**Who needs it and why**
- Marine survey teams, harbour owners and dam inspectors need to look at structures and the bed without sending a diver.
- We build a portable tethered underwater inspection vehicle (ROV) to order, about 30 a year. Customers work from small boats and trim the vehicle for their own instruments.

**What it must do**
- Work at 300 m, IP68, in sea or fresh water from -2 to 40 °C.
- Reach 2.5 knots; also rise, sink, move sideways and turn on the spot.
- Send colour video with its own light, and look at least 40° up, down and to either side without turning the vehicle.
- Float close to neutral in both waters. In the sea, carry 0.7 kg of added gear (weight in water).

**Handling**
- Two people carry it: 40 kg at most, without tether.
- It fits a 950 x 600 x 500 mm space, without tether and lifting gear.
- It is hoisted by its tether, with snatches of 1,300 N, and hauled free from abeam with the same force.
- Exposed thruster parts take a 200 N knock.
- Tether pull never reaches an electrical connector.

**What it connects to**
- Our surface console: isolated 300 V DC, 8 A, RS-485 and a video pair.
- Our tether: 300 m long, 13 mm thick, 7.8 ohm for the power loop, with a nine-contact wet-mate plug and a cable grip for a 6 mm shackle.

**Cost and making**
- Aim: €18,000 for parts and labour, without console and tether.
- The maker is a general metal and plastics shop. It cannot pay for hard moulds at this volume, and has nobody trained in laminating.

**Design reasoning**

**What 300 m and a tether ask for**

Water at 300 m presses with 1,025 x 9.81 x 300 = 3.0 MPa. Every dry space costs wall, seals and mass, so only the camera, electronics and lamps stay dry. The rest is flooded, or filled with oil, foam or resin.

The tether also sets the power. With everything running the vehicle draws 6.2 A, which loses 6.2 x 7.8 = 48 V and leaves about 252 V. The motors need 233 V at 3,500 rpm.

**Two short hulls with a tunnel between them**

One long hull has the fewest joints, but it pushes the vertical thruster aside. A 130 mm tunnel beside a 160 mm hull sits 145 mm off centre. Its estimated 38 N then heels the vehicle with 5.5 N m. Weight and buoyancy, an estimated 27 mm apart, can resist 34 x 9.81 x 0.027 = 9 N m at most, so it would lean nearly 40°. A second vertical thruster would cure that, at the price of a fifth motor, pod and driver.

I therefore split the hull. A 200 mm camera hull lies ahead, a 160 mm power hull behind, and the tunnel stands on the centre line between them. Two ducted stern thrusters, 346 mm apart, drive and steer. A 100 mm cross tunnel moves the vehicle sideways.

**Hulls and dome**

Both tubes are extruded 6061-T6, bored for the seals and thinned to 3 mm between them. The larger carries 3.0 x 100 / 3 = 100 MPa of hoop stress. The turned caps have two radial O-rings per joint. The 12 mm stern cap sees about 100 MPa at its middle and roughly 170 MPa beside its vent hole, against 240 MPa yield.

A flat window would crop and distort a view taken at 40°. The camera instead pans and tilts about the centre of an acrylic dome, 107 mm in outside radius and 10 mm thick. Its wall carries 3.0 x 107 / 20 = 16 MPa. The dome is turned and polished, and a bolted collar holds its flange on two face seals.

Two geared servos with 0.3 N m each move the camera. Camera and cradle weigh about 0.2 kg; even 30 mm off the axis they need only 0.06 N m to tilt.

**One oil-filled pod, four times**

The price aim decides this: one turned pod with one frameless motor serves all four thrusters. Spiders and propellers are printed in PA12, which needs no tooling for their different sizes.

In a dry pod, the lip on the 10 mm shaft would hold 3.0 MPa at 1.57 m/s, a pressure-speed product of 4.7 MPa m/s. I fill the pod with oil. The sea acts on a 20 mm sprung piston, whose 24 N adds 24 / 314 = 0.08 MPa, so the inner lip holds about a tenth of a megapascal at any depth. The piston's 20 mm stroke gives 6.3 cm³ for heat, cold and weeping.

The stern propellers need 1.1 N m; their drives are rated 1.25 N m. The lateral needs 0.29 of 0.30 N m, and the vertical all of its 0.65 N m. Those two estimates leave next to nothing in hand: measure them, and cut the propellers' pitch if they run over. A 160 N spring preloads the bearings, above the estimated 100 N of stern thrust.

**A frame that takes the pull, a shell that only fairs**

Hanging the hulls in the shell would send 1,300 N through thin plastic. Instead, four cross plates join two 6061-T6 sides. These are milled from 6 mm plate to 4 mm, except over the lateral tunnel, where a pull from abeam could bend a 4 mm neck. Sides of 6 mm throughout would weigh 0.27 kg more in water. Three plates are routed, with barrel nuts for the screws in their edges: two from HDPE, and the stern one from cast PA12, which bears more pressure from its nuts. The one that holds the stern thrusters is 10 mm aluminium, milled. A 10 mm tow bar spans the power hull and carries the lifting eye. Welded skids of 20 x 3 mm tube lie below, aged after welding to recover strength.

The shell is 3 mm ASA sheet, formed over tools in two halves that part at a level flange. Injection moulding needs hard moulds, and laminating needs skills the shop lacks. Forming asks for 3° of draft and rounded edges.

**Lift, trim and payload**

Rigid foam of 250 kg/m³ is routed into blocks that fill the spaces round hulls and tunnels. This needs no moulds. Six stainless slugs in the skids weigh about 1.3 N each in water. Nylon ones replace them to free 7.8 N, or 0.8 kg, for instruments. Steel trim weights sit at the bow and on the starboard side.

**Leads and tether**

Eight penetrators on the power hull's forward cap serve four thrusters, two lamps, the supply and a link to the camera hull. Thrusters, lamps and the link unplug at wet-mate sockets. The only power that enters the camera hull is isolated 12 V. Tether power and signals divide in a resin-filled junction block.

The tether's grip hangs by shackle and rope strop from the tow eye. The bight from grip to plug is 635 mm, against the 460 mm it needs with the tether trailing astern, so the plug takes no pull.

The motor drivers' heat passes through pads into a milled aluminium tray, then into the wet cap.

**Building and opening it**

Skids come first, then the lower shell with the lateral thruster and lamps. Hulls, stern thrusters and vertical tunnel are built into the frame, which is lowered in and bolted through the belly. The upper shell carries most of the floats and lifts off after eight flange screws, once the tether, the signal plug and its lanyard are undone. Each hull has a vacuum vent for checking its seals. A depth rod through each pod's sea hole shows how much oil is left.

**Check against the brief**

- Size: met, 827 x 516 x 442 mm including the signal plug, in a space of 950 x 600 x 500 mm.
- Mass: met, 34 kg of 40 kg.
- Camera movement: met, 45° each way for the 40° asked.
- Lit colour video: to be tested, with a colour camera and two 100 W lamps.
- Console and tether: met, 6.2 A of 8 A, with RS-485, a video pair, a nine-contact socket and a 6 mm shackle.
- Tether pull kept off the plug: met by the free bight, 635 mm where 460 mm would do.
- Depth and IP68: to be tested under pressure, pods and lamps included.
- Water of -2 to 40 °C: to be tested; the drivers cut back at 90 °C.
- 2.5 knots, rising, sinking, moving sideways and turning: to be tested; the thrusts are estimates.
- Neutral trim: to be tested in a tank. In the sea the payload is met, at 0.8 kg against 0.7 kg. Fresh water uses up all six slugs and leaves no payload.
- 1,300 N hoist: to be tested. The vehicle hangs about 45° nose down and lands on the skids' knees, at an estimated 145 MPa against 170 MPa beside the welds.
- 1,300 N from abeam: to be tested. The frame sides' neck over the lateral tunnel is 38 mm deep. At 4 mm thick it might yield from about 1,150 N; its 6 mm lift that to about 1,150 x 6 / 4 = 1,725 N. Elsewhere at least 57 mm of the sides' depth remains, so 4 mm holds as much there: 1,150 x 57 / 38 = 1,725 N. The stern plate's barrel nuts press on it with an estimated 34 MPa. HDPE usually yields at 25 to 30 MPa, cast PA12 at 45 MPa or more. Against plain 4 mm sides and an HDPE plate this costs about 0.07 kg in water, which 0.09 litres of the foam behind the vertical tunnel carry: 0.09 x (1.025 - 0.25) = 0.07 kg. Proof-load the first frame.
- 200 N knock: to be tested. At the aft rim of a stern duct it acts 261 mm from the pod's mount and pulls its worst M5 screw with about 910 N.
- Cost: not costed. The shared pod, formed shells, extruded tubes and routed foam serve it. Parts and hours must be priced against the €18,000 before release.

Two weak spots remain. Side thrust is only about 17 N, all that 0.3 N m gives in a 100 mm tunnel. That tunnel also lies low, so full side thrust heels the vehicle by about 15°. Both stay open: the buyer must say what cross-current and heel the surveys allow. More side thrust needs a wider tunnel and more torque from its drive. Less heel needs a higher tunnel, which the power hull now blocks, so hulls and frame would have to be laid out anew.

design.py (build123d, millimetres) builds the pieces and their assembly, and ends with product, the parts list, where each made piece names the folder of its shop programs. Its other words: bodies: what moves as one, the first standing still; joins: how the copies of a body hold; joints: a tree, each at 0 in the pose drawn; holds_by: the pair that keeps a setting, or hand, or load; stops: copies that meet at the end of a range; springs: their two ends; cables: drawn only; order: each copy with the way it comes from, and how far; show: about six seconds of the product at work; yearly: how many are made in a year; spec: the ratings, loads, sizes and flows of such a product; drives: what moves each axis; balances: it walks, flies, swims or balances; harnesses: wires and cables with their ends, holds and runs, cut to length; fills: oil, gas, sand, potting or vacuum in a vessel, not drawn. Part 1 of 4:

FILE: design.py
"""Tethered inspection ROV: two dry hulls, four thrusters and two lamps in a flooded shell on skids.

x runs aft from the centre of the dome, y to starboard, z up from under the skids.
"""
from collections import namedtuple
from functools import cache
from math import atan2, cos, degrees, pi, radians, sin, sqrt, tan

from build123d import *


# ---- Main layout
AXIS_Z = 246  # dome, hulls and stern thrusters
STERN_POD_Y = 173
VERTICAL_X, VERTICAL_POD_Z = 272, 135  # height of the pod
LATERAL_X, LATERAL_Z, LATERAL_POD_Y = 420, 73, -92
LAMP_X, LAMP_Y, LAMP_Z = -24, 186, 148

WALL, DRAFT, SEAM_Z = 3, 3, 250
NOSE_X, STERN_X, BELLY_Z, KEEL_HALF = 14, 626, 14, 90
WING_Z, DECK_Z, BLEND_R, FORM_PLATE = 210, 283, 3, (790, 600, 20)
WING_PLAN = [(NOSE_X, 114), (156, 243), (STERN_X, 200)]
DECK_PLAN = [(20, 119), WING_PLAN[1], (452, 216)]
BELLY_R, ROOT_R, EDGE_R, PLAN_R, CORNER_R = 20, 30, 17, 40, 24
RAMP_X, RAMP_ANGLE, RAMP_R = 352, 22, 80  # the wings' undersides rise to feed the ducts
SHOULDER_R, DECK_R = 122, 12
SPINE_PLAN = [(NOSE_X, 54), (230, KEEL_HALF), (STERN_X, KEEL_HALF)]  # width aft
SPINE_Z, SPINE_FALL, SPINE_R = 414, 6, 14
FLANGE_PLAN = [(12, 134, 6), (150, 260, 50), (504, 228, 6), (492, 92, 9), (634, 92, 0), (644, 82, 0)]  # x, y, radius
SCOOP_Y, SCOOP_W, SCOOP_R, SCOOP_END = 161, 94, 30, 540
SCOOP_X = {"lower": 352, "upper": 425}
SEAM_SCREWS = [(x, side * y) for side in (-1, 1) for x, y in ((25, 136), (165, 250), (335, 236), (635, 55))]
HULL_OPENING_D, HULL_OPENING_END = 204, 45
KEEL_SCREWS = [(469, 139), (487, 134), (502, 85)]
KEEL_VENT, DECK_VENT, VENT_D = (232, 76), (358, 225, 266), 5  # let the shell flood and drain
LAMP_LEAD_HOLE, LEAD_HOLE_D = (134, 133), 30  # passes a plug
DOUBLER_PLAN = [(92, 120), (190, 120), (190, 186), (130, 186), (92, 152)]  # spreads the load of a lamp into its wing
GUARD_SCREW_R, GUARD_ANGLES, GUARD_T = 75, (50, 180, 310), 2

# ---- Skids: hoisted by its eye the vehicle lands on their knees, where 1300 N bend them with 145 MPa.
# They are welded in T4 and aged afterwards, which leaves 170 MPa or more beside the welds
SKID_D, SKID_WALL, SKID_Y = 20, 3, 102
SKID_KNEE, SKID_END, SKID_TIP, SKID_ANGLE, SKID_BEND_R = -112, 660, 90, 63, 45
BOW_BAR_W, BOW_BAR_T, BOW_BAR_X, BELLY_BOLT_Y = 30, 8, -36, 45
CROSSBAR_W, CROSSBAR_T = 40, 10  # they hold the frame upright on fouled skids against a pull from abeam
WEIGHT_X, WEIGHT_L, WEIGHT_T, WEIGHT_H, WEIGHT_LUG, WEIGHT_PITCH = -31, 94, 20, 18, 31, 64
BOW_WEIGHT_ZS, SIDE_WEIGHT = (32, 53), (136, 45)  # two more on the saddle, and one to starboard against the lateral pod
ANODE_X, ANODE_SIZE, ANODE_PITCH = 566, (66, 20, WEIGHT_LUG), 40
LUG_X, LUG_SIZE, LUG_STUD_L = 85, (32, 10, 6), 30
# Ballast slugs fill each skid between its screws, 1.3 N each in water. Nylon ones take their place to trim for a payload, all six in fresh water
SLUG_D, SLUG_L, SLUGS, SLUG_THREAD_L = 12, 178, 3, 8  # a length of M5 studding draws them out by either end
# A jacket keeps each off the skid and its screws. It leaves 0.8 of play, which a hose flushes once the tail plug is pulled
JACKET_T, JACKET_LIP, JACKET_MOUTH = 0.6, 0.8, 7

# ---- Hulls behind the collar
DOME_R, DOME_WALL, DOME_FLANGE_R, DOME_FLANGE_T = 107, 10, 116, 8
COLLAR_R, COLLAR_T, COLLAR_GAP, COLLAR_SCREW_R, COLLAR_SCREWS = 126, 12, 0.5, 121, 12  # the gap lets the collar squeeze the flange
# Both grooves lie under the flange, outside the dome's wall, which bears on an unbroken land with 17 MPa at 300 m
DOME_RING_DS, DOME_GROOVE_W, DOME_GROOVE_DEPTH = (215, 224), 3.3, 1.9
SEAT_FLANGE_T, SEAT_END, SEAT_BORE_R, SEAT_PORT_X, SPOT_FACE = 10, 54, 86, 42, 1
Hull = namedtuple("Hull", "r wall bore inner flange plate length")  # bore: radius at the seals
CAMERA_HULL = Hull(100, 6, 94, 82, 15, 18, 120)
POWER_HULL = Hull(80, 5, 75, 62, 12, 16, 183)
STERN_END = POWER_HULL._replace(plate=12)
SPIGOT_L, SPIGOT_WALL, SPIGOT_PLAY, HULL_SCREW_AT = 30, 7, 0.06, 7
MOUTH_STEP, MOUTH_L, LEAD_IN = 1, 10.5, 2.5  # the screws lie in a wider mouth, so the O-rings pass their holes untouched
WAIST_WALL, WAIST_AT, PRY_W, PRY_DEPTH = 3, 31, 14, 2  # the tubes are thinner between the spigots, and notched for a lever
RING_CORD, GROOVE_W, GROOVE_DEPTH, GROOVES_AT = 3.5, 4.8, 2.75, (14, 21.5)
DIAGONALS, SQUARES = (45, 135, 225, 315), (0, 90, 180, 270)
CAMERA_CAP_SCREW_R, POWER_CAP_SCREW_R = 70, 69
CAMERA_PORTS = {"link": (66, 0), "vent": (-66, 0), "depth": (0, -68)}  # y and z from the axis
POWER_PORT_R = 44
STERN_VENT_RISE, STERN_VENT_ROOM_R = 36, 28  # above the lower shell's rim: with the top off, fingers and pump reach it from astern
POWER_PORTS = {  # angle of the port and of its outlet, from +y toward +z
    "port": (202.5, 180), "starboard": (337.5, 0), "lateral": (247.5, 180), "vertical": (292.5, 270),
    "port lamp": (157.5, 140), "starboard lamp": (22.5, 40), "supply": (112.5, 160), "link": (67.5, 20)}
PORT_THREAD, PORT_STEM, PORT_HEAD, ELBOW_RISE, ELBOW_REACH = 11.11, 15, 5, 22, 24  # 7/16-20 UNF penetrators and sockets
PENETRATOR_HEAD, PENETRATOR_RISE = 17, 23  # the hexagons stand 7 clear of the bulkhead, for a spanner
NOSE_D, NOSE_L, LOCK_D, LOCK_L, LONG_RISE = 15.5, 8, 21, 10, 38  # micro wet-mate connectors; the long plugs' sleeves stand clear of the bulkheads
EARTH_AT, TERMINAL_T = (0, 32), 0.8  # this seat, all threads and countersinks, and the seats on the thruster bulkhead are masked from anodising
PROBE_SIZE = (12, 6, 3)  # a leak probe in the bilge of each hull

# ---- Frame
PLATE_T, MID_T, FRAME_HALF, RAIL_T = 15, 10, 65, 4
NECK_L, NECK_STEP = 80, 1  # over the lateral tunnel the sides stand proud by this on both faces, against a pull from abeam
SADDLE_X = 68
FORE_X = SEAT_END + CAMERA_HULL.length + CAMERA_HULL.flange
MID_X = 356
POWER_X = MID_X + MID_T
AFT_X = POWER_X + POWER_HULL.length + 2 * POWER_HULL.flange
PLATE_XS, PLATE_TS = (SADDLE_X, FORE_X, MID_X, AFT_X), (PLATE_T, PLATE_T, MID_T, PLATE_T)
FLOOR_Z = BELLY_Z + WALL
RAIL_Z, RAIL_SCREW_ZS, TUNNEL_SCREW_ZS, TIE_HOLE = (36, 162), (50, 140), (55, 148), (94, 236)
RAIL_WINDOWS = ((136, 76, 66), (236, 42, 66), (316, 58, 66), (540, 54, 66))  # x, width, height
BARREL_D, BARREL_AT = {5: 10, 6: 12}, {5: 14, 6: 17}  # by thread: barrel nuts take the screws that enter the edges of the plastic plates
HULL_ANODE_Y, HULL_ANODE_D, HULL_ANODE_T = 119, 40, 20
TOW_T, TOW_BEND_R, TOW_Z, TOW_H, TOW_FOOT, TOW_BOLT_YS = 10, 15, 338, 22, 64, (28, 54)
EYE_X, EYE_Z, EYE_W, EYE_D = 459, 372, 32, 12  # the eye only just clears the roof, so a side pull has little lever
THROAT_R, CROWN_R, RUN_OUT_R = TOW_T / 2, 4, 2  # the throat is half round and the crown's edges are rounded, so the strop meets no edge

# ---- Thrusters: one pod serves all four
POD_R, POD_FLANGE, POD_CAP_L, POD_L, NECK_R = 30, 28, 50, 160, 21
POD_CONE, POD_BORE_R, POD_MOUTH_R, POD_MOUTH_END, POD_SCREW_AT = (108, 134), 26.5, 27.25, 37, 33  # the mouth is wider than the O-ring
POD_GROOVE = (24.5, 41, 44.4)  # root radius, from, to
LEAD_CHANNEL = (15, 21.5, 8)  # inner and outer radius, depth: holds the slack of the stator's leads
POD_PORT_R, POD_MOUNT_R, POD_MOUNT_ANGLES = 18, 16, (90, 180, 270)
STATOR_D, STATOR_AT, STATOR_L, ROTOR_D = 52, 58, 50, 30
BEARING_6000, BEARING_684 = (10, 15.1, 26, 8), (4, 5.6, 9, 4)  # bore, between the rings, outside, width
BEARINGS_AT, PRELOAD_GAP = (42, 117), 2  # the preload of 160 N is more than the thrust astern
# The seals stand back to back: the inner lip faces the oil and keeps it in, the outer faces the sea and keeps sand out
INNER_SEAL_D, OUTER_SEAL_D, OUTER_SEAL_AT, SEAL_W = 16, 20, 154, 6
OIL_CHAMBER_D, GLAND_D, GLAND_T = 20, 14, 3  # the inner seal's shoulder leaves its lip open to the motor's oil
BREATHER_D = 1.5  # packed with waterproof grease, like the room between the lips, which it keeps at the sea's pressure
BACKING_D, BACKING_T, BACKING_PLAY = 12, 2, 0.6  # one washer backs both seals; its play and its slit lead from the breather to the shaft
SEAL_SQUEEZE, OIL_PLUG_AT, OIL_SEAT_R, OIL_SEAT_D = 0.1, 137.5, 20.4, 9
ROTOR_PIN_AT, PROP_PIN_AT, PIN_D = 113, 167, 3
PROP_AT, PROP_L, PROP_HUB_D, TIP_GAP = 164, 22, 28, 1.5
SHAFT_D, SHAFT_FROM, SHAFT_TO, SHAFT_THREAD = 10, BEARINGS_AT[0], 197, 6
PROP_SEAT_D, SHAFT_TAPER = 9, (161, 163)  # the seals' lips clear the pin's hole, and the taper leads them on
SHAFT_SHOULDER = PROP_AT + PROP_L  # the nut tightens its washer against this, not against the hub
STERN_PITCH, TUNNEL_PITCH = 64, 40  # at the bollard and full speed: 1.1 N m stern, 0.29 lateral, 0.65 vertical, seals and oil included
SPIDER_AT, SPIDER_L, SPIDER_LIP, SPIDER_ARMS = 151, 18, 2, (55, 125, 235, 305)
DUCT_X, DUCT_L, DUCT_R, DUCT_WALL, DUCT_EXIT_R = 505, 122, 80, 5, 74
DUCT_BORE_R, DUCT_INLET_L = 70, 26  # straight from the propeller aft, so that it comes off through the exit
VERTICAL_R, LATERAL_R, TUNNEL_WALL, LATERAL_L = 65, 50, 4, 206
TUNNEL_FOOT_Z, TUNNEL_LEAD_Z, TUNNEL_PLAY, LATERAL_BOLT_YS = 19, 132, 0.5, (-50, -25)
NUT_STRIP_Y, NUT_STRIP_W, NUT_STRIP_T = (-80, -18), 10, 6  # its tail is held from the tunnel's mouth
SPIDER_SCREW_L = {"Duct": 64, "Lateral": 34, "Vertical": 49}

# ---- Compensators: each pod is full of oil from the cap, through both open bearings, to the inner seal.
# The sea enters the cap's nose and bears on a sprung piston, which holds the oil a little above the sea's pressure at any depth
OIL_LITRES = 0.048  # insulating mineral oil, ISO VG 5
CYLINDER_D, CYLINDER_AT, CYLINDER_FLOOR, CYLINDER_MOUTH, WELL_D = 20, 12, 2, (0.6, 1.6), 19.25  # the well centres the spring, and leaves it room to swell as it shortens
PISTON_PLAY, PISTON_HEAD_L, PISTON_STEM_D, PISTON_STEM_L = 0.25, 8, 15, 11
PISTON_RING, PISTON_GROOVE_AT, PISTON_GROOVE_W = (16.5, 2), 13, 2.7  # the ring's bore and cord
PISTON_AT = 9  # as filled at 20 C; a depth rod through the sea hole reads how much oil is left
PISTON_SPRING_D, PISTON_SPRING_WIRE = 18, 1.2
STOP_RING = (18, 25, 1)  # DIN 988, under the fore bearing's outer ring: keeps the piston off the shaft

# ---- Lamps: lengths run from the front of the sleeve, inside
SLEEVE_R, SLEEVE_L, WINDOW_AT, WINDOW_D, WINDOW_T = 48, 68, 6, 80, 20
LAMP_THREAD, LAMP_PITCH, LAMP_THREAD_AT = 84, 1.5, 50  # with silicone grease on thread and lip, a hand seats the window
LAMP_FLOOR, LAMP_NECK_AT, LAMP_NECK_R, LAMP_L = 87, 119, 22, 140
LAMP_CLAMP_X, LAMP_FOOT_YS, SOCKET_SCREW_R = 98, (130, 152), 13

# ---- Camera gimbal, about the centre of the dome
CAMERA_D, CAMERA_BACK, GIMBAL_T = 36, 22, 15
CRADLE_SIZE, YOKE_SIZE, YOKE_WINDOW = (60, 48), (80, 92), (64, 72)
GIMBAL_ARM_Z, SHEET_T, SHEET_BEND_R = 48, 3, 4
SERVO_EARS, SERVO_SHAFT = (-13.5, 33.5), 18
RACK_POSTS = [(y, z) for y in (-34, 34) for z in (-30, 30)]
SHORT_POST, LONG_POST = 30, 65

# ---- Boards and tray
BOARD_T, STANDOFF_L = 1.6, 10
CONTROL_SIZE, CONTROL_CORNER = 110, 12
CONTROL_X = FORE_X - CAMERA_HULL.plate - SHORT_POST
WEB_X = CONTROL_X - BOARD_T - LONG_POST  # aft face of the gimbal frame
TRAY_X, TRAY_L, TRAY_W = POWER_X + POWER_HULL.plate, 173, 118
# The tray is the drivers' heat sink: transistors > vias > thermal pad > rib > foot, bedded in thermal paste > hull cap > sea
TRAY_T, TRAY_FOOT_L, TRAY_FOOT_H, TRAY_RIB_W = 4, 9, 11, 12
TRAY_SCREWS = [(y, 6.5) for y in (-53, -22, 22, 53)]
BRIDGE_Y, PAD_SIZE = -11, (74, 14, 1.6)  # the row of transistors on a driver; its pad is 2 thick, drawn squeezed
RACK_X = 476  # middle of the boards in the power hull
DRIVER_SIZE, POWER_SIZE = (76, 56), (154, 112)
DRIVER_HOLES = [(x, y) for x in (-34, 34) for y in (-24, 24)]
POWER_HOLES = [(x, y) for x in (-62, 0, 62) for y in (-40, 40)]
DRIVER_PLACES = [(-39.5, -29), (-39.5, 29), (39.5, -29), (39.5, 29)]  # port, starboard, lateral, vertical
BUS_VOLTS, BUS_AMPS, THRUSTER_AMPS, PHASE_AMPS, LAMP_AMPS = 300, 6.2, (1.85, 1.85, 0.5, 1.1), 2.1, 0.42  # all at full load

# ---- Tether fittings
BLOCK_X, BLOCK_Y, BLOCK_Z, BLOCK_T = (143, 195), -40, (390, 424), 25
BLOCK_LEG_Z, BLOCK_SCREW_ZS, SUPPLY_LEAD_Z, TETHER_Z = 345, (351, 377), 364, 412
SUPPLY_LEAD_D, SIGNAL_LEAD_D, SUPPLY_END_X, SIGNAL_END_X = 7.1, 5.3, 154, 174  # where the jackets end, deep in the resin
SIGNAL_NOTCH = (30, 12)  # in the roof ahead of the block: the potted-in lead bends up through it while the shell goes on
SIGNAL_PLUG_Z, SIGNAL_PLUG_ANGLE, TETHER_RISE = 436, -25, 15
FENDER_X, FENDER_L = 186, 44
SHACKLE_Z, SHACKLE_L, SHACKLE_LEAN = 440, 36, 20
STROP_D, STROP_LOOP, STROP_RING = 4, (36, 10.2), (6.4, 20, 11.6)  # lets the shackle follow a pull from any side
GRIP_X, GRIP_Z, GRIP_L, TETHER_D = 460, 590, 110, 13

# ---- Floats: they leave the vehicle level and just afloat in the sea, its buoyancy 27 mm above its weight
WING_FLOAT_PLAN = [(22, 103), (162, 230), (349, 213), (349, 176), (318, 172), (318, 100), (304, 81), (246, 81), (196, 124), (150, 144), (124, 144), (124, 103)]
WING_FLOAT_T = 61
CHEEK_FLOAT_X, CHEEK_FLOAT_Y, CHEEK_FLOAT_Z, CHEEK_FLOAT_T, CHEEK_FLOATS = 62, 76, 281, 58, 5
TUNNEL_FLOAT_Z, TUNNEL_FLOAT_T, TUNNEL_FLOAT_PLAN = 318, 36, [(-62, 75), (80, 75), (80, -75), (0, -75), (0, 0), (-62, 0)]
KEEL_FLOAT_X, KEEL_FLOAT_TOP, KEEL_FLOAT_T = (440, 571), 125, 58
SPINE_FLOAT_XS, SPINE_FLOAT_T, SPINE_FLOAT_TOPS = (416, 470, 524), 54, (354, 365)  # the first pair reaches into the shoulders
CROWN_FLOAT_X, CROWN_FLOAT_W, CROWN_FLOAT_T = (30, 110), 142, 20
NOSE_FLOAT_PLAN, NOSE_FLOAT_T = [(46, -38), (97, -46), (97, -22), (174, -22), (174, 59), (46, 38)], 44  # along the spine from its nose
BILGE_FLOAT_XS, BILGE_FLOAT_ZS, BILGE_FLOAT_T = (368, 419, 470, 521), (126, 164, 222), 50
TRANSOM_FLOAT_Z, TRANSOM_FLOAT_T, TRANSOM_SCREWS = (42, SEAM_Z), 23, [(-20, 192), (20, 192)]
SUMP_FLOAT_X, SUMP_FLOAT_T = (38, 80), 108  # on the belly, from the vertical tunnel's axis
STERN_WINDOW_Z, STERN_WINDOW = 115, (76, 120, 15)  # in the stern bulkhead; a float fills it
MID_FLOAT_Z = 105  # its twin, in the thruster bulkhead's window, carries the pods' oil
STERN_FLOAT_Z, STERN_FLOAT_SIZE, STERN_FLOAT_T = 296, (124, 80), 26  # in the upper shell, so that it lifts away from the vent

# ---- Threads: pitch, tap drill, clearance hole
THREADS = {3: (0.5, 2.5, 3.4), 4: (0.7, 3.3, 4.5), 5: (0.8, 4.2, 5.5), 6: (1, 5, 6.6), PORT_THREAD: (1.27, 9.9, 12)}
SINK = {3: 6.9, 4: 9.2}  # for ISO 10642 heads
BOTTOM = (Align.CENTER, Align.CENTER, Align.MIN)
TOP = (Align.CENTER, Align.CENTER, Align.MAX)


# ======== Shared features
Bore = namedtuple("Bore", "at along d depth tap thread sink ream through", defaults=(0, 0, 0, False, False))
UP, DOWN = (0, 0, 1), (0, 0, -1)


def polar(r, angle):
    return r * cos(radians(angle)), r * sin(radians(angle))


def radial(r, angle, z):
    """A point on a round face, and the way in toward the axis."""
    return (*polar(r, angle), z), (*polar(-1, angle), 0)


def plain(at, along, d, depth, sink=0, ream=False):
    return Bore(at, along, d, depth + 1, sink=sink, ream=ream, through=True)


def clear(at, along, size, depth, sunk=False):
    return plain(at, along, THREADS[size][2], depth, SINK[size] if sunk else 0)


def tapped(at, along, size, thread, through=False):
    pitch, drill, _ = THREADS[size]
    thread += 2.5 * pitch * through
    return Bore(at, along, drill, thread + 2 * pitch, size, thread, through=through)


def cutters(bores):
    """What drill, tap and countersink take away."""
    solids = []
    for b in bores:
        r = (b.tap or b.d) / 2
        mouth = [(b.sink / 2, 0), (r, b.sink / 2 - r)] if b.sink else [(r, 0)]
        thread = [(r, b.thread), (b.d / 2, b.thread)] if b.tap else []
        point = [(b.d / 2, b.depth), (0, b.depth + 0.3 * b.d)]
        with BuildPart() as cutter:
            revolve(half_section([(0, 0), *mouth, *thread, *point]), Axis.Z)
        solids.append(Plane(b.at, z_dir=b.along) * cutter.solid())
    return solids


def chamfered(points):
    """The corners of a closed outline; a third number is the chamfer at that corner."""
    out = []
    for before, corner, after in zip([points[-1], *points], points, [*points[1:], points[0]]):
        here = Vector(corner[:2])
        ends = [here + (Vector(p[:2]) - here).normalized() * corner[2] for p in (before, after)] if len(corner) > 2 else [here]
        out += [(p.X, p.Y) for p in ends]
    return out


def outline(points, plane=Plane.XY):
    """A closed outline; a third number is the radius at that corner."""
    turn = sum(a[0] * b[1] - b[0] * a[1] for a, b in zip(points, [*points[1:], points[0]]))
    with BuildSketch(plane) as sketch:
        Polygon(*[p[:2] for p in points[::1 if turn > 0 else -1]], align=None)
        for x, y, *radius in points:
            if any(radius):
                fillet(sketch.vertices().sort_by_distance((x, y))[0], radius[0])
    return sketch.sketch


def half_section(profile, grooves=()):
    """Half the section of a turned piece: corners (r, z, chamfer) and grooves (root r, mouth r, from, to)."""
    with BuildSketch(Plane.XZ) as sketch:
        add(outline(chamfered(profile)))
        for root, mouth, start, end in grooves:
            with Locations(((root + mouth) / 2, (start + end) / 2)):
                Rectangle(abs(mouth - root), end - start, mode=Mode.SUBTRACT)
    return sketch.sketch


def both_sides(half):
    return [*half, *[(x, -y, *r) for x, y, *r in half[::-1]]]


def both_flanks(half):
    return [*half, *[(-y, z, *r) for y, z, *r in half[::-1]]]


# ======== Shell
SPINE_TOP = Plane((NOSE_X, 0, SPINE_Z)).rotated((0, SPINE_FALL, 0))


def keel_half(z):
    return KEEL_HALF - (SEAM_Z - z) * tan(radians(DRAFT))


def spine_z(x):
    return SPINE_Z - (x - NOSE_X) * tan(radians(SPINE_FALL))


GUARD_PLACE = Pos(VERTICAL_X, 0, spine_z(VERTICAL_X)) * Rot(0, SPINE_FALL, 0)
GUARD_SCREWS = [GUARD_PLACE * Pos(polar(GUARD_SCREW_R, a)) for a in GUARD_ANGLES]
BELLY_BOLTS = [(x + PLATE_T / 2, side * BELLY_BOLT_Y) for x in (SADDLE_X, AFT_X) for side in (-1, 1)]
UPPER_SHELL_BORES = [*[plain((x, y, SEAM_Z), UP, 5, WALL) for x, y in SEAM_SCREWS],
                     *[clear(tuple(at.position), tuple(-SPINE_TOP.z_dir), 4, WALL) for at in GUARD_SCREWS],
                     *[plain((DECK_VENT[0], side * DECK_VENT[1], DECK_VENT[2]), (0, -side, 0), VENT_D, WALL + 2) for side in (-1, 1)]]
LOWER_SHELL_BORES = [*[plain((x, y, SEAM_Z), DOWN, 5, WALL) for x, y in SEAM_SCREWS], *[plain((x, y, BELLY_Z), UP, 10, WALL) for x, y in BELLY_BOLTS],
                     *[clear((LAMP_CLAMP_X + PLATE_T / 2, side * y, WING_Z + WALL), DOWN, 5, WALL) for y in LAMP_FOOT_YS for side in (-1, 1)],
                     *[clear((LATERAL_X, y, BELLY_Z), UP, 4, WALL) for y in LATERAL_BOLT_YS],
                     *[plain((x, side * (keel_half(z) + 0.5), z), (0, -side, 0), VENT_D, WALL + 1) for x, z in [*KEEL_SCREWS, KEEL_VENT] for side in (-1, 1)]]


def drafted(plan, way, inset, radius):
    """A plan drawn up (way 1) or down (-1) from the seam, with draft and round corners."""
    with BuildPart() as prism:
        with BuildSketch():
            add(outline(both_sides(plan)))
            if inset:
                offset(amount=-inset, kind=Kind.INTERSECTION)
        extrude(amount=450)
        draft(prism.faces().filter_by(Plane.XY, reverse=True), Plane.XY.offset(SEAM_Z), way * DRAFT)
        fillet(prism.edges().filter_by(Plane.XY, reverse=True), radius - inset)
    return prism.part


def flanged(body, way, inset):
    """The body standing on the flat that becomes the flange, with a blend between them."""
    level = SEAM_Z + way * (WALL - inset)
    with BuildPart() as form:
        add(body)
        split(bisect_by=Plane.XY.offset(level - way * 10), keep=Keep.TOP if way > 0 else Keep.BOTTOM)
        with Locations((STERN_X / 2, 0, level)):
            Box(*FORM_PLATE, align=TOP if way > 0 else BOTTOM)
        flat = form.faces().filter_by(Plane.XY).filter_by_position(Axis.Z, level - 0.1, level + 0.1)[0]
        fillet(flat.inner_wires()[0].edges(), BLEND_R + inset)
    return form.part


@cache
def lower_form(inset):
    """Keel and wings as a solid: the outside, or with an inset the forming tool."""
    belly, wing, top, end = BELLY_Z + inset, WING_Z + inset, 400, STERN_X + 30
    ramp = RAMP_X - inset * tan(radians(RAMP_ANGLE / 2))
    with BuildPart() as body:
        extrude(outline([(0, wing), (ramp, wing, RAMP_R - inset), (end, wing + (end - ramp) * tan(radians(RAMP_ANGLE))), (end, top), (0, top)], Plane.XZ), 300, both=True)
        extrude(outline(both_flanks([(keel_half(belly) - inset, belly, BELLY_R - inset), (keel_half(top) - inset, top)]), Plane.YZ), end)
        fillet([e for e in body.edges() if 1 < e.center().X < end - 1 and abs(e.center().Y) < 150 and wing - 1 < e.center().Z < top - 1], ROOT_R + inset)
        add(drafted(WING_PLAN, -1, inset, PLAN_R), mode=Mode.INTERSECT)
        walls = [f for f in body.faces() if f.bounding_box().max.Z > top - 1]
        fillet([e for f in walls for e in f.edges() if e.bounding_box().max.Z < top - 1], EDGE_R - inset)
    return flanged(body.part, -1, inset)


@cache
def upper_form(inset):
    """Deck, shoulders and spine as a solid: the outside, or with an inset the forming tool."""
    with BuildPart() as spine:
        add(drafted(SPINE_PLAN, 1, inset, CORNER_R))
        split(bisect_by=SPINE_TOP.offset(-inset), keep=Keep.BOTTOM)
        fillet(spine.faces().sort_by(Axis.Z)[-1].edges(), SPINE_R - inset)
    with BuildPart() as body:
        with BuildSketch(Plane.YZ) as section:
            with Locations((0, AXIS_Z)):
                Circle(SHOULDER_R - inset)
            Rectangle(600, DECK_Z - inset, align=(Align.CENTER, Align.MIN))
            fillet([v for v in section.vertices() if abs(v.X) < 200], ROOT_R + inset)
        extrude(amount=STERN_X)
        add(drafted(DECK_PLAN, 1, inset, PLAN_R), mode=Mode.INTERSECT)
        walls = [f for f in body.faces() if f.bounding_box().min.Z < 1]
        fillet([e for f in walls for e in f.edges() if e.bounding_box().min.Z > 1], DECK_R - inset)
        deck = body.part
        add(spine.part)
        fillet([e for e in new_edges(deck, spine.part, combined=body.part) if e.center().Z > 1], BLEND_R + inset)
    return flanged(body.part, 1, inset)


def shell_trim(half):
    """The rim of a shell from above, with the scoops in which the stern pods lie."""
    with BuildSketch() as trim:
        add(outline(both_sides(FLANGE_PLAN)))
        with Locations((SCOOP_X[half], -SCOOP_Y), (SCOOP_X[half], SCOOP_Y)):
            RectangleRounded(SCOOP_END - SCOOP_X[half], SCOOP_W, SCOOP_R, align=(Align.MIN, Align.CENTER), mode=Mode.SUBTRACT)
    return trim.sketch


def lower_openings():
    with BuildSketch() as openings:
        with Locations((VERTICAL_X, 0)):
            Circle(VERTICAL_R - TUNNEL_WALL)
    return openings.sketch


def upper_openings():
    """For the tunnel, signal plug, junction block and tow eye."""
    with BuildSketch() as openings:
        add(lower_openings())
        with Locations((SEAT_PORT_X, 0)):
            Circle(LOCK_D / 2 + 1.5)
        with Locations((sum(BLOCK_X) / 2 + 7, BLOCK_Y)):
            RectangleRounded(BLOCK_X[1] - BLOCK_X[0] + 19, BLOCK_T + 5, 5.5)
        with Locations((BLOCK_X[0], BLOCK_Y)):
            SlotOverall(2 * SIGNAL_NOTCH[0], SIGNAL_NOTCH[1])
        with Locations((EYE_X, 0)):
            SlotOverall(EYE_W + 14, TOW_T + 10)
    return openings.sketch


def shell_skin(form, half):
    with BuildPart() as skin:
        add(form(0))
        add(form(WALL), mode=Mode.SUBTRACT)
        extrude(shell_trim(half), 500, mode=Mode.INTERSECT)
        with BuildSketch(Plane.YZ):
            with Locations((0, AXIS_Z)):
                Circle(HULL_OPENING_D / 2)
        extrude(amount=HULL_OPENING_END, mode=Mode.SUBTRACT)
    return skin.part


def make_lower_shell():
    with BuildPart() as shell:
        add(shell_skin(lower_form, "lower"))
        extrude(lower_openings(), SEAM_Z, mode=Mode.SUBTRACT)
        with Locations(*[(x, y, WING_Z) for x, y in both_sides([LAMP_LEAD_HOLE])]):
            Cylinder(LEAD_HOLE_D / 2, 4 * WALL, mode=Mode.SUBTRACT)
        with BuildSketch(Plane.XZ):
            with Locations((LATERAL_X, LATERAL_Z)):
                Circle(LATERAL_R + TUNNEL_PLAY)
        extrude(amount=KEEL_HALF, both=True, mode=Mode.SUBTRACT)
        add(cutters(LOWER_SHELL_BORES), mode=Mode.SUBTRACT)
    return shell.part


def make_upper_shell():
    with BuildPart() as shell:
        add(shell_skin(upper_form, "upper"))
        extrude(upper_openings(), 500, mode=Mode.SUBTRACT)
        add(cutters(UPPER_SHELL_BORES), mode=Mode.SUBTRACT)
    return shell.part


def make_tunnel_guard():
    mouth = VERTICAL_R - TUNNEL_WALL
    with BuildPart() as guard:
        with BuildSketch():
            Circle(mouth + 7)
            with Locations(*[polar(GUARD_SCREW_R - 3, a) for a in GUARD_ANGLES]):
                Circle(9)
            Circle(mouth, mode=Mode.SUBTRACT)
            for x in range(-49, 50, 14):  # athwartships, so that lanyard and tether lie across the bars
                with Locations((x, 0)):
                    Rectangle(2.5, 2 * sqrt((mouth + 3) ** 2 - x ** 2))
            with Locations(*[polar(GUARD_SCREW_R, a) for a in GUARD_ANGLES]):
                Circle(2.25, mode=Mode.SUBTRACT)
        extrude(amount=GUARD_T)
    return guard.part


def doubler_plan():
    with BuildSketch() as plan:
        add(outline([(x, y, 6) for x, y in DOUBLER_PLAN]))
        with Locations(LAMP_LEAD_HOLE):
            RectangleRounded(LEAD_HOLE_D + 4, LEAD_HOLE_D + 4, 4, mode=Mode.SUBTRACT)
        with Locations(*[(LAMP_CLAMP_X + PLATE_T / 2, y) for y in LAMP_FOOT_YS]):
            Circle(3, mode=Mode.SUBTRACT)
    return plan.sketch


def make_wing_doubler():
    with BuildPart() as doubler:
        extrude(doubler_plan(), SHEET_T)
    return doubler.part


def wing_float_plan():
    return outline([(x, y, 9) for x, y in WING_FLOAT_PLAN])


def make_wing_float():
    with BuildPart() as block:
        extrude(wing_float_plan(), WING_FLOAT_T / 2, both=True)
    return block.part


def cheek_float_plan():
    """Between the camera hull and the shell's shoulder."""
    with BuildSketch() as plan:
        with Locations((0, AXIS_Z)):
            Circle(SHOULDER_R - WALL)
            Circle(CAMERA_HULL.r + 1.5, mode=Mode.SUBTRACT)
        with Locations((CHEEK_FLOAT_Y, CHEEK_FLOAT_Z)):
            Rectangle(SHOULDER_R, SHOULDER_R, align=Align.MIN, mode=Mode.INTERSECT)
    return plan.sketch


def make_cheek_float():
    with BuildPart() as block:
        extrude(cheek_float_plan(), CHEEK_FLOAT_T / 2, both=True)
    return block.part


def tunnel_float_plan():
    """Round the vertical tunnel; the supply lead rises through the open quarter."""
    with BuildSketch() as plan:
        add(outline(TUNNEL_FLOAT_PLAN))
        Circle(VERTICAL_R + 0.1, mode=Mode.SUBTRACT)
    return plan.sketch


def make_tunnel_float():
    with BuildPart() as block:
        extrude(tunnel_float_plan(), TUNNEL_FLOAT_T)
    return block.part


def keel_float_plan():
    front, back = KEEL_FLOAT_X
    with BuildSketch() as plan:
        add(outline([(front, FLOOR_Z), (back, FLOOR_Z), (back, KEEL_FLOAT_TOP), (front, KEEL_FLOAT_TOP)]))
        with Locations((LATERAL_X, LATERAL_Z)):
            Circle(LATERAL_R + 1, mode=Mode.SUBTRACT)
    return plan.sketch


def make_keel_float():
    with BuildPart() as block:
        extrude(keel_float_plan(), KEEL_FLOAT_T)
    return block.part


def spine_float_plan(shoulder=False):
    foot, top = SEAM_Z + 3, SPINE_FLOAT_TOPS[shoulder]
    flank = [(keel_half(2 * SEAM_Z - z) - WALL, z) for z in (foot, 326, top)]
    side = [(115, foot), (113, 280, 30), (101, 306, 30), (*flank[1], 9)] if shoulder else flank[:1]
    with BuildSketch() as plan:
        add(outline([(TOW_T / 2 + 1.5, foot), *side, (*flank[2], SPINE_R - WALL), (TOW_T / 2 + 1.5, top)]))
        with Locations((0, AXIS_Z)):
            Circle(POWER_HULL.r + 1, mode=Mode.SUBTRACT)
    return plan.sketch


def make_spine_float():
    with BuildPart() as block:
        extrude(spine_float_plan(), SPINE_FLOAT_T / 2, both=True)
    return block.part


def make_shoulder_float():
    with BuildPart() as block:
        extrude(spine_float_plan(True), SPINE_FLOAT_T / 2, both=True)
    return block.part


def crown_float_plan():
    """Under the spine's roof, about the mouth of the vertical tunnel."""
    (front, back), half = CROWN_FLOAT_X, CROWN_FLOAT_W / 2
    with BuildSketch() as plan:
        add(outline(both_sides([(front, half), (back, half, 4)])))
        with Locations((2, 0)):
            Circle(VERTICAL_R + 3, mode=Mode.SUBTRACT)
        with Locations(*[polar(GUARD_SCREW_R - 3, a) for a in GUARD_ANGLES]):
            Circle(9, mode=Mode.SUBTRACT)
    return plan.sketch


def make_crown_float():
    with BuildPart() as block:
        extrude(crown_float_plan(), -CROWN_FLOAT_T)
    return block.part


def nose_float_plan():
    return outline([(x, y, 9) for x, y in NOSE_FLOAT_PLAN])


def make_nose_float():
    with BuildPart() as block:
        extrude(nose_float_plan(), -NOSE_FLOAT_T)
    return block.part


BILGE_BORES = [plain((y, AXIS_Z + z, POWER_X + POWER_HULL.flange + HULL_SCREW_AT - BILGE_FLOAT_XS[0]), (*polar(1, a), 0), 12, 36)
               for a in DIAGONALS[2:] for y, z in [polar(POWER_HULL.r - 0.5, a)]]  # for a key to the hull's screws


def bilge_float_plan():
    low, step, high = BILGE_FLOAT_ZS
    with BuildSketch() as plan:
        add(outline(both_flanks([(FRAME_HALF - 2, low, 4), (FRAME_HALF - 2, step + 4, 9), (81, step + 4, 4), (81, high)])))
        with Locations((0, AXIS_Z)):
            Circle(POWER_HULL.r + 0.1, mode=Mode.SUBTRACT)
    return plan.sketch


def make_bilge_float():
    with BuildPart() as block:
        extrude(bilge_float_plan(), BILGE_FLOAT_T)
        add(cutters(BILGE_BORES), mode=Mode.SUBTRACT)
    return block.part


TRANSOM_BORES = [clear((y, z, TRANSOM_FLOAT_T), DOWN, 5, TRANSOM_FLOAT_T) for y, z in TRANSOM_SCREWS]


def transom_float_plan():
    low, high = TRANSOM_FLOAT_Z
    with BuildSketch() as plan:
        add(outline(both_flanks([(63, low, 6), (83, high, 6)])))
        with Locations(*about_axis(POWER_CAP_SCREW_R, DIAGONALS[2:])):
            Circle(7, mode=Mode.SUBTRACT)
    return plan.sketch


def make_transom_float():
    with BuildPart() as block:
        extrude(transom_float_plan(), TRANSOM_FLOAT_T)
        add(cutters(TRANSOM_BORES), mode=Mode.SUBTRACT)
    return block.part


def sump_float_plan():
    with BuildSketch() as plan:
        add(outline(both_sides([(x, KEEL_FLOAT_T) for x in SUMP_FLOAT_X])))
        Circle(VERTICAL_R + 1.5, mode=Mode.SUBTRACT)
    return plan.sketch


def make_sump_float():
    with BuildPart() as block:
        extrude(sump_float_plan(), SUMP_FLOAT_T)
    return block.part


def bulkhead_float_plan():
    width, height, corner = STERN_WINDOW
    with BuildSketch() as plan:
        RectangleRounded(width - 1, height - 1, corner)
    return plan.sketch


def make_bulkhead_float():
    with BuildPart() as block:
        extrude(bulkhead_float_plan(), PLATE_T)
    return block.part


def stern_float_plan():
    with BuildSketch() as plan:
        RectangleRounded(*STERN_FLOAT_SIZE, 6)
    return plan.sketch


def make_stern_float():
    with BuildPart() as block:
        extrude(stern_float_plan(), STERN_FLOAT_T)
    return block.part


# ======== Skids
SKID_SCREW_XS = [x + side * pitch / 2 for x, pitch in ((WEIGHT_X, WEIGHT_PITCH), (ANODE_X, ANODE_PITCH)) for side in (-1, 1)]
SKID_BORES = [tapped((x, 0, SKID_D / 2), DOWN, 5, SKID_D, True) for x in SKID_SCREW_XS]
SKID_BORES += [plain((x, 0, -SKID_D / 2), UP, 4.2, SKID_WALL) for x in (-80, 630)]  # flood and drain
SKID_NOSE = Pos(SKID_KNEE, 0, 0) * Rot(0, SKID_ANGLE - 90, 0) * Pos(0, 0, SKID_TIP)
CROSSBAR_L = 2 * SKID_Y - SKID_D
CROSSBAR_BORES = [clear((0, side * BELLY_BOLT_Y, CROSSBAR_T / 2), DOWN, 6, CROSSBAR_T) for side in (-1, 1)]
WEIGHT_BORES = [clear((side * WEIGHT_PITCH / 2, WEIGHT_LUG, WEIGHT_T / 2), (0, -1, 0), 5, WEIGHT_LUG) for side in (-1, 1)]
LUG_BORES = [tapped((0, 0, LUG_SIZE[2]), DOWN, 4, LUG_SIZE[2], True)]
SLUG_XS = [(SKID_SCREW_XS[1] + SKID_SCREW_XS[2] + (2 * k - SLUGS) * (SLUG_L + 2 * JACKET_LIP)) / 2 + JACKET_LIP for k in range(SLUGS)]
SLUG_BORES = [tapped((0, 0, z), way, 5, SLUG_THREAD_L) for z, way in ((0, UP), (SLUG_L, DOWN))]


def make_skid():
    with BuildPart() as skid:
        with BuildLine() as path:
            FilletPolyline((SKID_END, 0, 0), (SKID_KNEE, 0, 0), SKID_NOSE.position, radius=SKID_BEND_R)
        with BuildSketch(Plane.YZ.offset(SKID_END)):
            Circle(SKID_D / 2)
            Circle(SKID_D / 2 - SKID_WALL, mode=Mode.SUBTRACT)
        sweep(path=path.wire())
        add(cutters(SKID_BORES), mode=Mode.SUBTRACT)
    return skid.part


def make_bow_bar():
    with BuildPart() as bar:
        Box(BOW_BAR_W, CROSSBAR_L, BOW_BAR_T)
    return bar.part


def make_crossbar():
    with BuildPart() as bar:
        Box(CROSSBAR_W, CROSSBAR_L, CROSSBAR_T)
        add(cutters(CROSSBAR_BORES), mode=Mode.SUBTRACT)
    return bar.part


def make_skid_lug():
    with BuildPart() as lug:
        Box(*LUG_SIZE, align=BOTTOM)
        add(cutters(LUG_BORES), mode=Mode.SUBTRACT)
    return lug.part


def make_ballast_slug():
    with BuildPart() as slug:
        Cylinder(SLUG_D / 2, SLUG_L, align=BOTTOM)
        add(cutters(SLUG_BORES), mode=Mode.SUBTRACT)
    return slug.part


def weight_plan():
    end = WEIGHT_L / 2
    return outline(both_flanks([(17, 8, 3), (17, 0), (end, 0, 2), (end, WEIGHT_LUG, 5), (21, WEIGHT_LUG, 3), (16, WEIGHT_H, 3)]))


def make_trim_weight():
    with BuildPart() as weight:
        extrude(weight_plan(), WEIGHT_T)
        add(cutters(WEIGHT_BORES), mode=Mode.SUBTRACT)
    return weight.part


# ======== Frame: each plate is drawn in the vehicle's y and z, with its thickness toward the stern
def barrel_seat(at, along, size):
    """A screw's hole in the edge of a plate, and the cross hole for its barrel nut."""
    nut = Vector(at) + Vector(along) * BARREL_AT[size]
    return [Bore((*at, PLATE_T / 2), (*along, 0), THREADS[size][2], BARREL_AT[size] + 8), plain((nut.X, nut.Y, PLATE_T), DOWN, BARREL_D[size], PLATE_T)]


RAIL_BORES = [bore for side in (-1, 1) for z in RAIL_SCREW_ZS for bore in barrel_seat((side * FRAME_HALF, z), (-side, 0), 5)]
FOOT_BORES = [bore for side in (-1, 1) for bore in barrel_seat((side * BELLY_BOLT_Y, FLOOR_Z), (0, 1), 6)]
MID_RAIL_BORES = [tapped((side * FRAME_HALF, z, MID_T / 2), (-side, 0, 0), 5, 23, True) for side in (-1, 1) for z in RAIL_SCREW_ZS]
FOOT = [(55, FLOOR_Z), (FRAME_HALF, FLOOR_Z + 10)]
TOW_BOLTS = [(y, TOW_Z) for y in TOW_BOLT_YS]
TOW_BORES = [clear((x, side * y, z), (side, 0, 0), 5, TOW_T) for x, side in ((POWER_X, 1), (AFT_X, -1)) for y, z in TOW_BOLTS]


def about_axis(r, angles, y=0):
    return [(y + polar(r, a)[0], AXIS_Z + polar(r, a)[1]) for a in angles]


def through_plate(size, places, t=PLATE_T):
    return [clear((y, z, t), DOWN, size, t) for y, z in places]


POD_MOUNTS = [(side * y, z) for side in (1, -1) for y, z in about_axis(POD_MOUNT_R, POD_MOUNT_ANGLES, -STERN_POD_Y)]
WEIGHT_TAPS = [tapped((side * WEIGHT_PITCH / 2, z, 0), UP, 5, PLATE_T, True) for z in BOW_WEIGHT_ZS for side in (-1, 1)]
SADDLE_BORES = RAIL_BORES + FOOT_BORES + WEIGHT_TAPS
FORE_BORES = RAIL_BORES + through_plate(5, about_axis(CAMERA_CAP_SCREW_R, DIAGONALS)) + through_plate(4, [(BLOCK_Y, z) for z in BLOCK_SCREW_ZS])
MID_BORES = MID_RAIL_BORES + through_plate(5, about_axis(POWER_CAP_SCREW_R, SQUARES) + POD_MOUNTS + TOW_BOLTS, MID_T)
MID_BORES += [tapped((side * HULL_ANODE_Y, AXIS_Z, MID_T), DOWN, 5, MID_T, True) for side in (-1, 1)]
AFT_BORES = RAIL_BORES + FOOT_BORES + through_plate(5, about_axis(POWER_CAP_SCREW_R, DIAGONALS) + [(-y, z) for y, z in TOW_BOLTS])
AFT_BORES += [tapped((y, z, PLATE_T), DOWN, 5, PLATE_T, True) for y, z in TRANSOM_SCREWS]


def saddle_plan():
    with BuildSketch() as plan:
        add(outline(both_flanks([*FOOT, (FRAME_HALF, 165)])))
        with Locations((0, AXIS_Z)):
            Circle(CAMERA_HULL.r, mode=Mode.SUBTRACT)
        with Locations((0, 95)):
            RectangleRounded(76, 56, 15, mode=Mode.SUBTRACT)
    return plan.sketch


def fore_bulkhead_plan():
    with BuildSketch() as plan:
        add(outline(both_flanks([(FRAME_HALF, RAIL_Z[0], 4), (FRAME_HALF, 384, 8)])))
        with Locations(*[(y, AXIS_Z + z) for y, z in CAMERA_PORTS.values()]):
            Circle(16, mode=Mode.SUBTRACT)
        with Locations((-FRAME_HALF, SUPPLY_LEAD_Z)):
            SlotCenterToCenter(2 * (FRAME_HALF + BLOCK_Y), 13, mode=Mode.SUBTRACT)
        with Locations((0, 384)):
            Circle(12, mode=Mode.SUBTRACT)
        with Locations((0, 98)):
            RectangleRounded(60, 60, 15, mode=Mode.SUBTRACT)
    return plan.sketch


def thruster_bulkhead_plan():
    half = [(FRAME_HALF, RAIL_Z[0], 4), (FRAME_HALF, 165, 8), (81, 190, 8), (81, AXIS_Z - 25, 6), (STERN_POD_Y + 30, AXIS_Z - 25, 12),
            (STERN_POD_Y + 30, AXIS_Z + 27, 12), (105, AXIS_Z + 27, 20), (56, TOW_Z + 12, 10)]
    with BuildSketch() as plan:
        add(outline(both_flanks(half)))
        with Locations((0, AXIS_Z)):
            Circle(POWER_PORT_R + 14, mode=Mode.SUBTRACT)
        with Locations(*both_flanks([(STERN_POD_Y - POD_PORT_R, AXIS_Z)])):
            Circle(LOCK_D / 2 + 3.5, mode=Mode.SUBTRACT)
        with Locations(*both_flanks([(STERN_POD_Y - POD_PORT_R / 2, AXIS_Z)])):
            SlotCenterToCenter(POD_PORT_R, 12, mode=Mode.SUBTRACT)  # leaves the compensator's sea hole open
        with Locations(*both_flanks([TIE_HOLE])):
            Circle(6, mode=Mode.SUBTRACT)
        add(outline(both_flanks([(42, 44, 6), (42, 58, 6), (56, 66, 6), (56, 124, 6), (42, 132, 6), (42, 166, 6)])), mode=Mode.SUBTRACT)
    return plan.sketch


def stern_bulkhead_plan():
    with BuildSketch() as plan:
        add(outline(both_flanks([*FOOT, (FRAME_HALF, TOW_Z + 10, 10)])))
        with Locations((0, AXIS_Z + STERN_VENT_RISE)):
            Circle(STERN_VENT_ROOM_R, mode=Mode.SUBTRACT)
        with Locations((0, STERN_WINDOW_Z)):
            RectangleRounded(*STERN_WINDOW, mode=Mode.SUBTRACT)
    return plan.sketch

def plate(plan, bores, t=PLATE_T):
    with BuildPart() as part:
        extrude(plan, t)
        add(cutters(bores), mode=Mode.SUBTRACT)
    return part.part


def make_saddle():
    return plate(saddle_plan(), SADDLE_BORES)


def make_fore_bulkhead():
    return plate(fore_bulkhead_plan(), FORE_BORES)


def make_thruster_bulkhead():
    return plate(thruster_bulkhead_plan(), MID_BORES, MID_T)


def make_stern_bulkhead():
    return plate(stern_bulkhead_plan(), AFT_BORES)


RAIL_SCREWS = [(x + t / 2, z) for x, t in zip(PLATE_XS, PLATE_TS) for z in RAIL_SCREW_ZS]
SIDE_WEIGHT_SCREWS = [(SIDE_WEIGHT[0] + side * WEIGHT_PITCH / 2, SIDE_WEIGHT[1]) for side in (-1, 1)]
RAIL_TAPS = [tapped((x, z, RAIL_T), DOWN, 4, RAIL_T, True) for x, z in KEEL_SCREWS]


def rail_plan():
    (low, high), front, back = RAIL_Z, SADDLE_X - 3, AFT_X + PLATE_T
    with BuildSketch() as plan:
        add(outline([(front, low, 5), (back, low, 5), (back, high, 5), (front, high, 5)]))
        with Locations((LATERAL_X, LATERAL_Z - 25)):
            SlotCenterToCenter(50, 2 * LATERAL_R + 2, rotation=90, mode=Mode.SUBTRACT)
        for x, width, height in RAIL_WINDOWS:
            with Locations((x, (low + high) / 2)):
                RectangleRounded(width, height, 18, mode=Mode.SUBTRACT)
        with Locations(*RAIL_SCREWS, *SIDE_WEIGHT_SCREWS):
            Circle(3, mode=Mode.SUBTRACT)
        with Locations(*[(VERTICAL_X, z) for z in TUNNEL_SCREW_ZS]):
            Circle(2.5, mode=Mode.SUBTRACT)
    return plan.sketch


def neck_plan():
    """What is left of a frame side over the lateral tunnel."""
    with BuildSketch() as plan:
        with Locations((LATERAL_X, LATERAL_Z)):
            Rectangle(NECK_L, RAIL_Z[1] - LATERAL_Z, align=(Align.CENTER, Align.MIN))
            Circle(LATERAL_R + 1, mode=Mode.SUBTRACT)
    return plan.sketch


def make_rail():
    with BuildPart() as rail:
        extrude(rail_plan(), RAIL_T)
        extrude(Plane.XY.offset(-NECK_STEP) * neck_plan(), RAIL_T + 2 * NECK_STEP)
        add(cutters(RAIL_TAPS), mode=Mode.SUBTRACT)
    return rail.part


def tow_web(front, back):
    """The tow bar from the side, with its eye."""
    low, high, half = TOW_Z - TOW_H / 2, TOW_Z + TOW_H / 2, EYE_W / 2
    bend = TOW_T + TOW_BEND_R + 4
    with BuildSketch() as web:
        add(outline([(front, low), (back, low), (back, high), (AFT_X - bend, high), (EYE_X + half, high + 10, 6), (EYE_X + half, EYE_Z),
                     (EYE_X - half, EYE_Z), (EYE_X - half, high + 10, 6), (POWER_X + bend, high), (front, high)]))
        with Locations((EYE_X, EYE_Z)):
            Circle(half)
            Circle(EYE_D / 2, mode=Mode.SUBTRACT)
    return web.sketch


def eye_rounds():
    """What is cut from the eye's edges, about its axis; the crown's rounds run out down the flanks."""
    path = EYE_W / 2 + RUN_OUT_R
    with BuildSketch(Plane.XZ) as throat:
        Rectangle(EYE_D / 2 + THROAT_R, TOW_T, align=(Align.MIN, Align.CENTER))
        with Locations((EYE_D / 2 + THROAT_R, 0)):
            Circle(THROAT_R, mode=Mode.SUBTRACT)
    with BuildSketch(Plane.XZ) as crown:
        with Locations((path, 0)):
            Rectangle(RUN_OUT_R + CROWN_R, TOW_T, align=(Align.MAX, Align.CENTER))
        RectangleRounded(EYE_W + 0.04, TOW_T + 0.04, CROWN_R + 0.02, mode=Mode.SUBTRACT)
    with BuildPart() as rounds:
        revolve(throat.sketch, Axis.Z)
        revolve(crown.sketch, Axis.Z, 180)
        mirror(revolve(crown.sketch, Axis((path, 0, 0), UP), 180), Plane.YZ)
    return rounds.part


def make_tow_bar():
    t, r = TOW_T, TOW_BEND_R
    zed = [(POWER_X, TOW_FOOT), (POWER_X, -t / 2, r + t), (AFT_X - t, -t / 2, r), (AFT_X - t, -TOW_FOOT),
           (AFT_X, -TOW_FOOT), (AFT_X, t / 2, r + t), (POWER_X + t, t / 2, r), (POWER_X + t, TOW_FOOT)]
    with BuildPart() as bar:
        extrude(outline(zed), 500)
        extrude(Plane.XZ * tow_web(POWER_X - 1, AFT_X + 1), 2 * TOW_FOOT, both=True, mode=Mode.INTERSECT)
        add(Pos(EYE_X, 0, EYE_Z) * Rot(90, 0, 0) * eye_rounds(), mode=Mode.SUBTRACT)
        add(cutters(TOW_BORES), mode=Mode.SUBTRACT)
    return bar.part


# ======== Hulls
def spigot(hull, z):
    """From the shoulder at z, over the screws' land, the seals' land and the lead-in, to the bore."""
    r, step, end, thin = hull.bore - SPIGOT_PLAY, z + MOUTH_L - 0.5, z + SPIGOT_L, hull.bore - SPIGOT_WALL
    return [(hull.r, z, 0.5), (r + MOUTH_STEP, z), (r + MOUTH_STEP, step), (r, step + MOUTH_STEP), (r, end - 2), (r - 0.7, end), (thin, end, 0.5),
            (thin, step + 6), (hull.inner, step + 1)]


def ring_grooves(hull, z):
    return [(hull.bore - GROOVE_DEPTH, hull.bore, z + at, z + at + GROOVE_W) for at in GROOVES_AT]


def spigot_bores(hull, z):
    return [tapped(*radial(hull.bore + MOUTH_STEP, a, z + HULL_SCREW_AT), 4, 14.2 - hull.wall) for a in DIAGONALS]


def port(x, y, plate_t):
    return tapped((x, y, 0), UP, PORT_THREAD, plate_t, True)


def cap_profile(hull):
    return [(0, 0), (hull.r, 0, 1), *spigot(hull, hull.flange), (hull.inner, hull.plate, 2), (0, hull.plate)]


def tube_profile(hull):
    mouth = hull.bore + MOUTH_STEP
    end = [(hull.r, 0, 0.5), (mouth, 0, 0.5), (mouth, MOUTH_L), (hull.bore, MOUTH_L + LEAD_IN)]
    return [*end[::-1], *[(r, hull.length - z, *c) for r, z, *c in end]]


def tube_waist(hull):
    return hull.r - WAIST_WALL, hull.bore, WAIST_AT, hull.length - WAIST_AT


def tube_bores(hull):
    return [clear(*radial(hull.r, a, z), 4, hull.wall, True) for z in (HULL_SCREW_AT, hull.length - HULL_SCREW_AT) for a in DIAGONALS]


def mount_bores(r, angles):
    return [tapped((*polar(r, a), 0), UP, 5, 11.3) for a in angles]


COLLAR_PLACES = [polar(COLLAR_SCREW_R, (k + 0.5) * 360 / COLLAR_SCREWS) for k in range(COLLAR_SCREWS)]
COLLAR_PROFILE = [(DOME_R + 0.8, -COLLAR_T, 0.5), (COLLAR_R, -COLLAR_T, 1), (COLLAR_R, -COLLAR_GAP, 0.5), (DOME_FLANGE_R + 0.3, -COLLAR_GAP, 0.3),
                  (DOME_FLANGE_R + 0.3, -DOME_FLANGE_T), (DOME_R + 0.8, -DOME_FLANGE_T)]
COLLAR_BORES = [clear((x, y, -COLLAR_T), UP, 4, COLLAR_T) for x, y in COLLAR_PLACES]
SEAT_PROFILE = [(93, 0, 0.5), (COLLAR_R, 0, 0.5), (COLLAR_R, SEAT_FLANGE_T, 1), (CAMERA_HULL.r, SEAT_FLANGE_T), *spigot(CAMERA_HULL, SEAT_END),
                (CAMERA_HULL.inner, SEAT_END + 2), (SEAT_BORE_R, SEAT_END - 3), (SEAT_BORE_R, 33), (93, 27)]
SEAT_PORT_R = CAMERA_HULL.r - SPOT_FACE
SEAT_BORES = [*[tapped((x, y, 0), UP, 4, SEAT_FLANGE_T, True) for x, y in COLLAR_PLACES], *spigot_bores(CAMERA_HULL, SEAT_END)]
SEAT_PORT = tapped(*radial(SEAT_PORT_R, 90, SEAT_PORT_X), PORT_THREAD, SEAT_PORT_R - SEAT_BORE_R, True)
CAMERA_CAP_BORES = [*mount_bores(CAMERA_CAP_SCREW_R, DIAGONALS), *[port(-y, z, CAMERA_HULL.plate) for y, z in CAMERA_PORTS.values()],
                    *[tapped((y, z, CAMERA_HULL.plate), DOWN, 4, 10) for y, z in RACK_POSTS], *spigot_bores(CAMERA_HULL, CAMERA_HULL.flange)]
POWER_CAP_BORES = [*mount_bores(POWER_CAP_SCREW_R, SQUARES), *[port(*polar(POWER_PORT_R, a), POWER_HULL.plate) for a, _ in POWER_PORTS.values()],
                   *[tapped((y, z, POWER_HULL.plate), DOWN, 4, 9) for y, z in (*TRAY_SCREWS, EARTH_AT)], *spigot_bores(POWER_HULL, POWER_HULL.flange)]
STERN_CAP_BORES = [*mount_bores(POWER_CAP_SCREW_R, DIAGONALS), port(0, STERN_VENT_RISE, STERN_END.plate), *spigot_bores(POWER_HULL, POWER_HULL.flange)]


def make_dome():
    with BuildPart() as dome:
        with BuildSketch(Plane.XZ):
            Circle(DOME_R)
            Rectangle(2 * DOME_FLANGE_R, 2 * DOME_FLANGE_T)
            Circle(DOME_R - DOME_WALL, mode=Mode.SUBTRACT)
            Rectangle(2 * DOME_R, 2 * DOME_R, align=(Align.MIN, Align.MAX), mode=Mode.INTERSECT)
        revolve(axis=Axis.Z)
    return dome.part


def turned(profile, grooves=(), bores=()):
    with BuildPart() as part:
        revolve(half_section(profile, grooves), Axis.Z)
        if bores:
            add(cutters(bores), mode=Mode.SUBTRACT)
    return part.part


def make_dome_collar():
    return turned(COLLAR_PROFILE, bores=COLLAR_BORES)


def make_dome_seat():
    with BuildPart() as seat:
        add(turned(SEAT_PROFILE, ring_grooves(CAMERA_HULL, SEAT_END), [*SEAT_BORES, SEAT_PORT]))
        with BuildSketch():
            for d in DOME_RING_DS[::-1]:
                Circle(d / 2 + DOME_GROOVE_W)
                Circle(d / 2, mode=Mode.SUBTRACT)
        extrude(amount=DOME_GROOVE_DEPTH, mode=Mode.SUBTRACT)
        with Locations(Plane(SEAT_PORT.at, z_dir=SEAT_PORT.along)):
            Cylinder(10, 2 * SPOT_FACE, align=TOP, mode=Mode.SUBTRACT)
    return seat.part


def hull_tube(hull):
    with BuildPart() as tube:
        add(turned(tube_profile(hull), [tube_waist(hull)], tube_bores(hull)))
        with Locations((0, 0, 0), (0, 0, hull.length)):
            Box(3 * hull.r, PRY_W, 2 * PRY_DEPTH, mode=Mode.SUBTRACT)
    return tube.part


def make_camera_tube():
    return hull_tube(CAMERA_HULL)


def make_power_tube():
    return hull_tube(POWER_HULL)


def make_camera_cap():
    return turned(cap_profile(CAMERA_HULL), ring_grooves(CAMERA_HULL, CAMERA_HULL.flange), CAMERA_CAP_BORES)


def make_power_cap():
    return turned(cap_profile(POWER_HULL), ring_grooves(POWER_HULL, POWER_HULL.flange), POWER_CAP_BORES)


def make_stern_cap():
    return turned(cap_profile(STERN_END), ring_grooves(STERN_END, STERN_END.flange), STERN_CAP_BORES)


# ======== Thrusters
SEAT_R, BEARING_W = BEARING_6000[2] / 2, BEARING_6000[3]  # seats for ISO 15 bearings 6000
SPRING_AT = BEARINGS_AT[1] + BEARING_W
BACKING_AT, BREATHER_AT = OUTER_SEAL_AT - BACKING_T, OUTER_SEAL_AT - BACKING_T / 2
INNER_SEAL_AT = BACKING_AT - SEAL_W
GLAND_AT, STOP_AT = INNER_SEAL_AT - GLAND_T, BEARINGS_AT[0] - STOP_RING[2]
POD_BODY_PROFILE = [
    (POD_MOUTH_R, POD_FLANGE, 0.4), (POD_R, POD_FLANGE, 0.3), (POD_R, POD_CONE[0]), (NECK_R, POD_CONE[1]), (NECK_R, POD_L, 1.5),
    (OUTER_SEAL_D / 2, POD_L, 0.6), (OUTER_SEAL_D / 2, BACKING_AT), (INNER_SEAL_D / 2, BACKING_AT, 0.6),
    (INNER_SEAL_D / 2, INNER_SEAL_AT), (GLAND_D / 2, INNER_SEAL_AT), (GLAND_D / 2, GLAND_AT), (OIL_CHAMBER_D / 2, GLAND_AT),
    (OIL_CHAMBER_D / 2, SPRING_AT + PRELOAD_GAP), (SEAT_R, SPRING_AT + PRELOAD_GAP), (SEAT_R, BEARINGS_AT[1], 0.5), (24, BEARINGS_AT[1]),
    (24, STATOR_AT + STATOR_L), (STATOR_D / 2 + 0.04, STATOR_AT + STATOR_L), (STATOR_D / 2 + 0.04, POD_CAP_L + 3), (POD_BORE_R, POD_CAP_L + 1),
    (POD_BORE_R, POD_MOUTH_END + LEAD_IN), (POD_MOUTH_R, POD_MOUTH_END)]
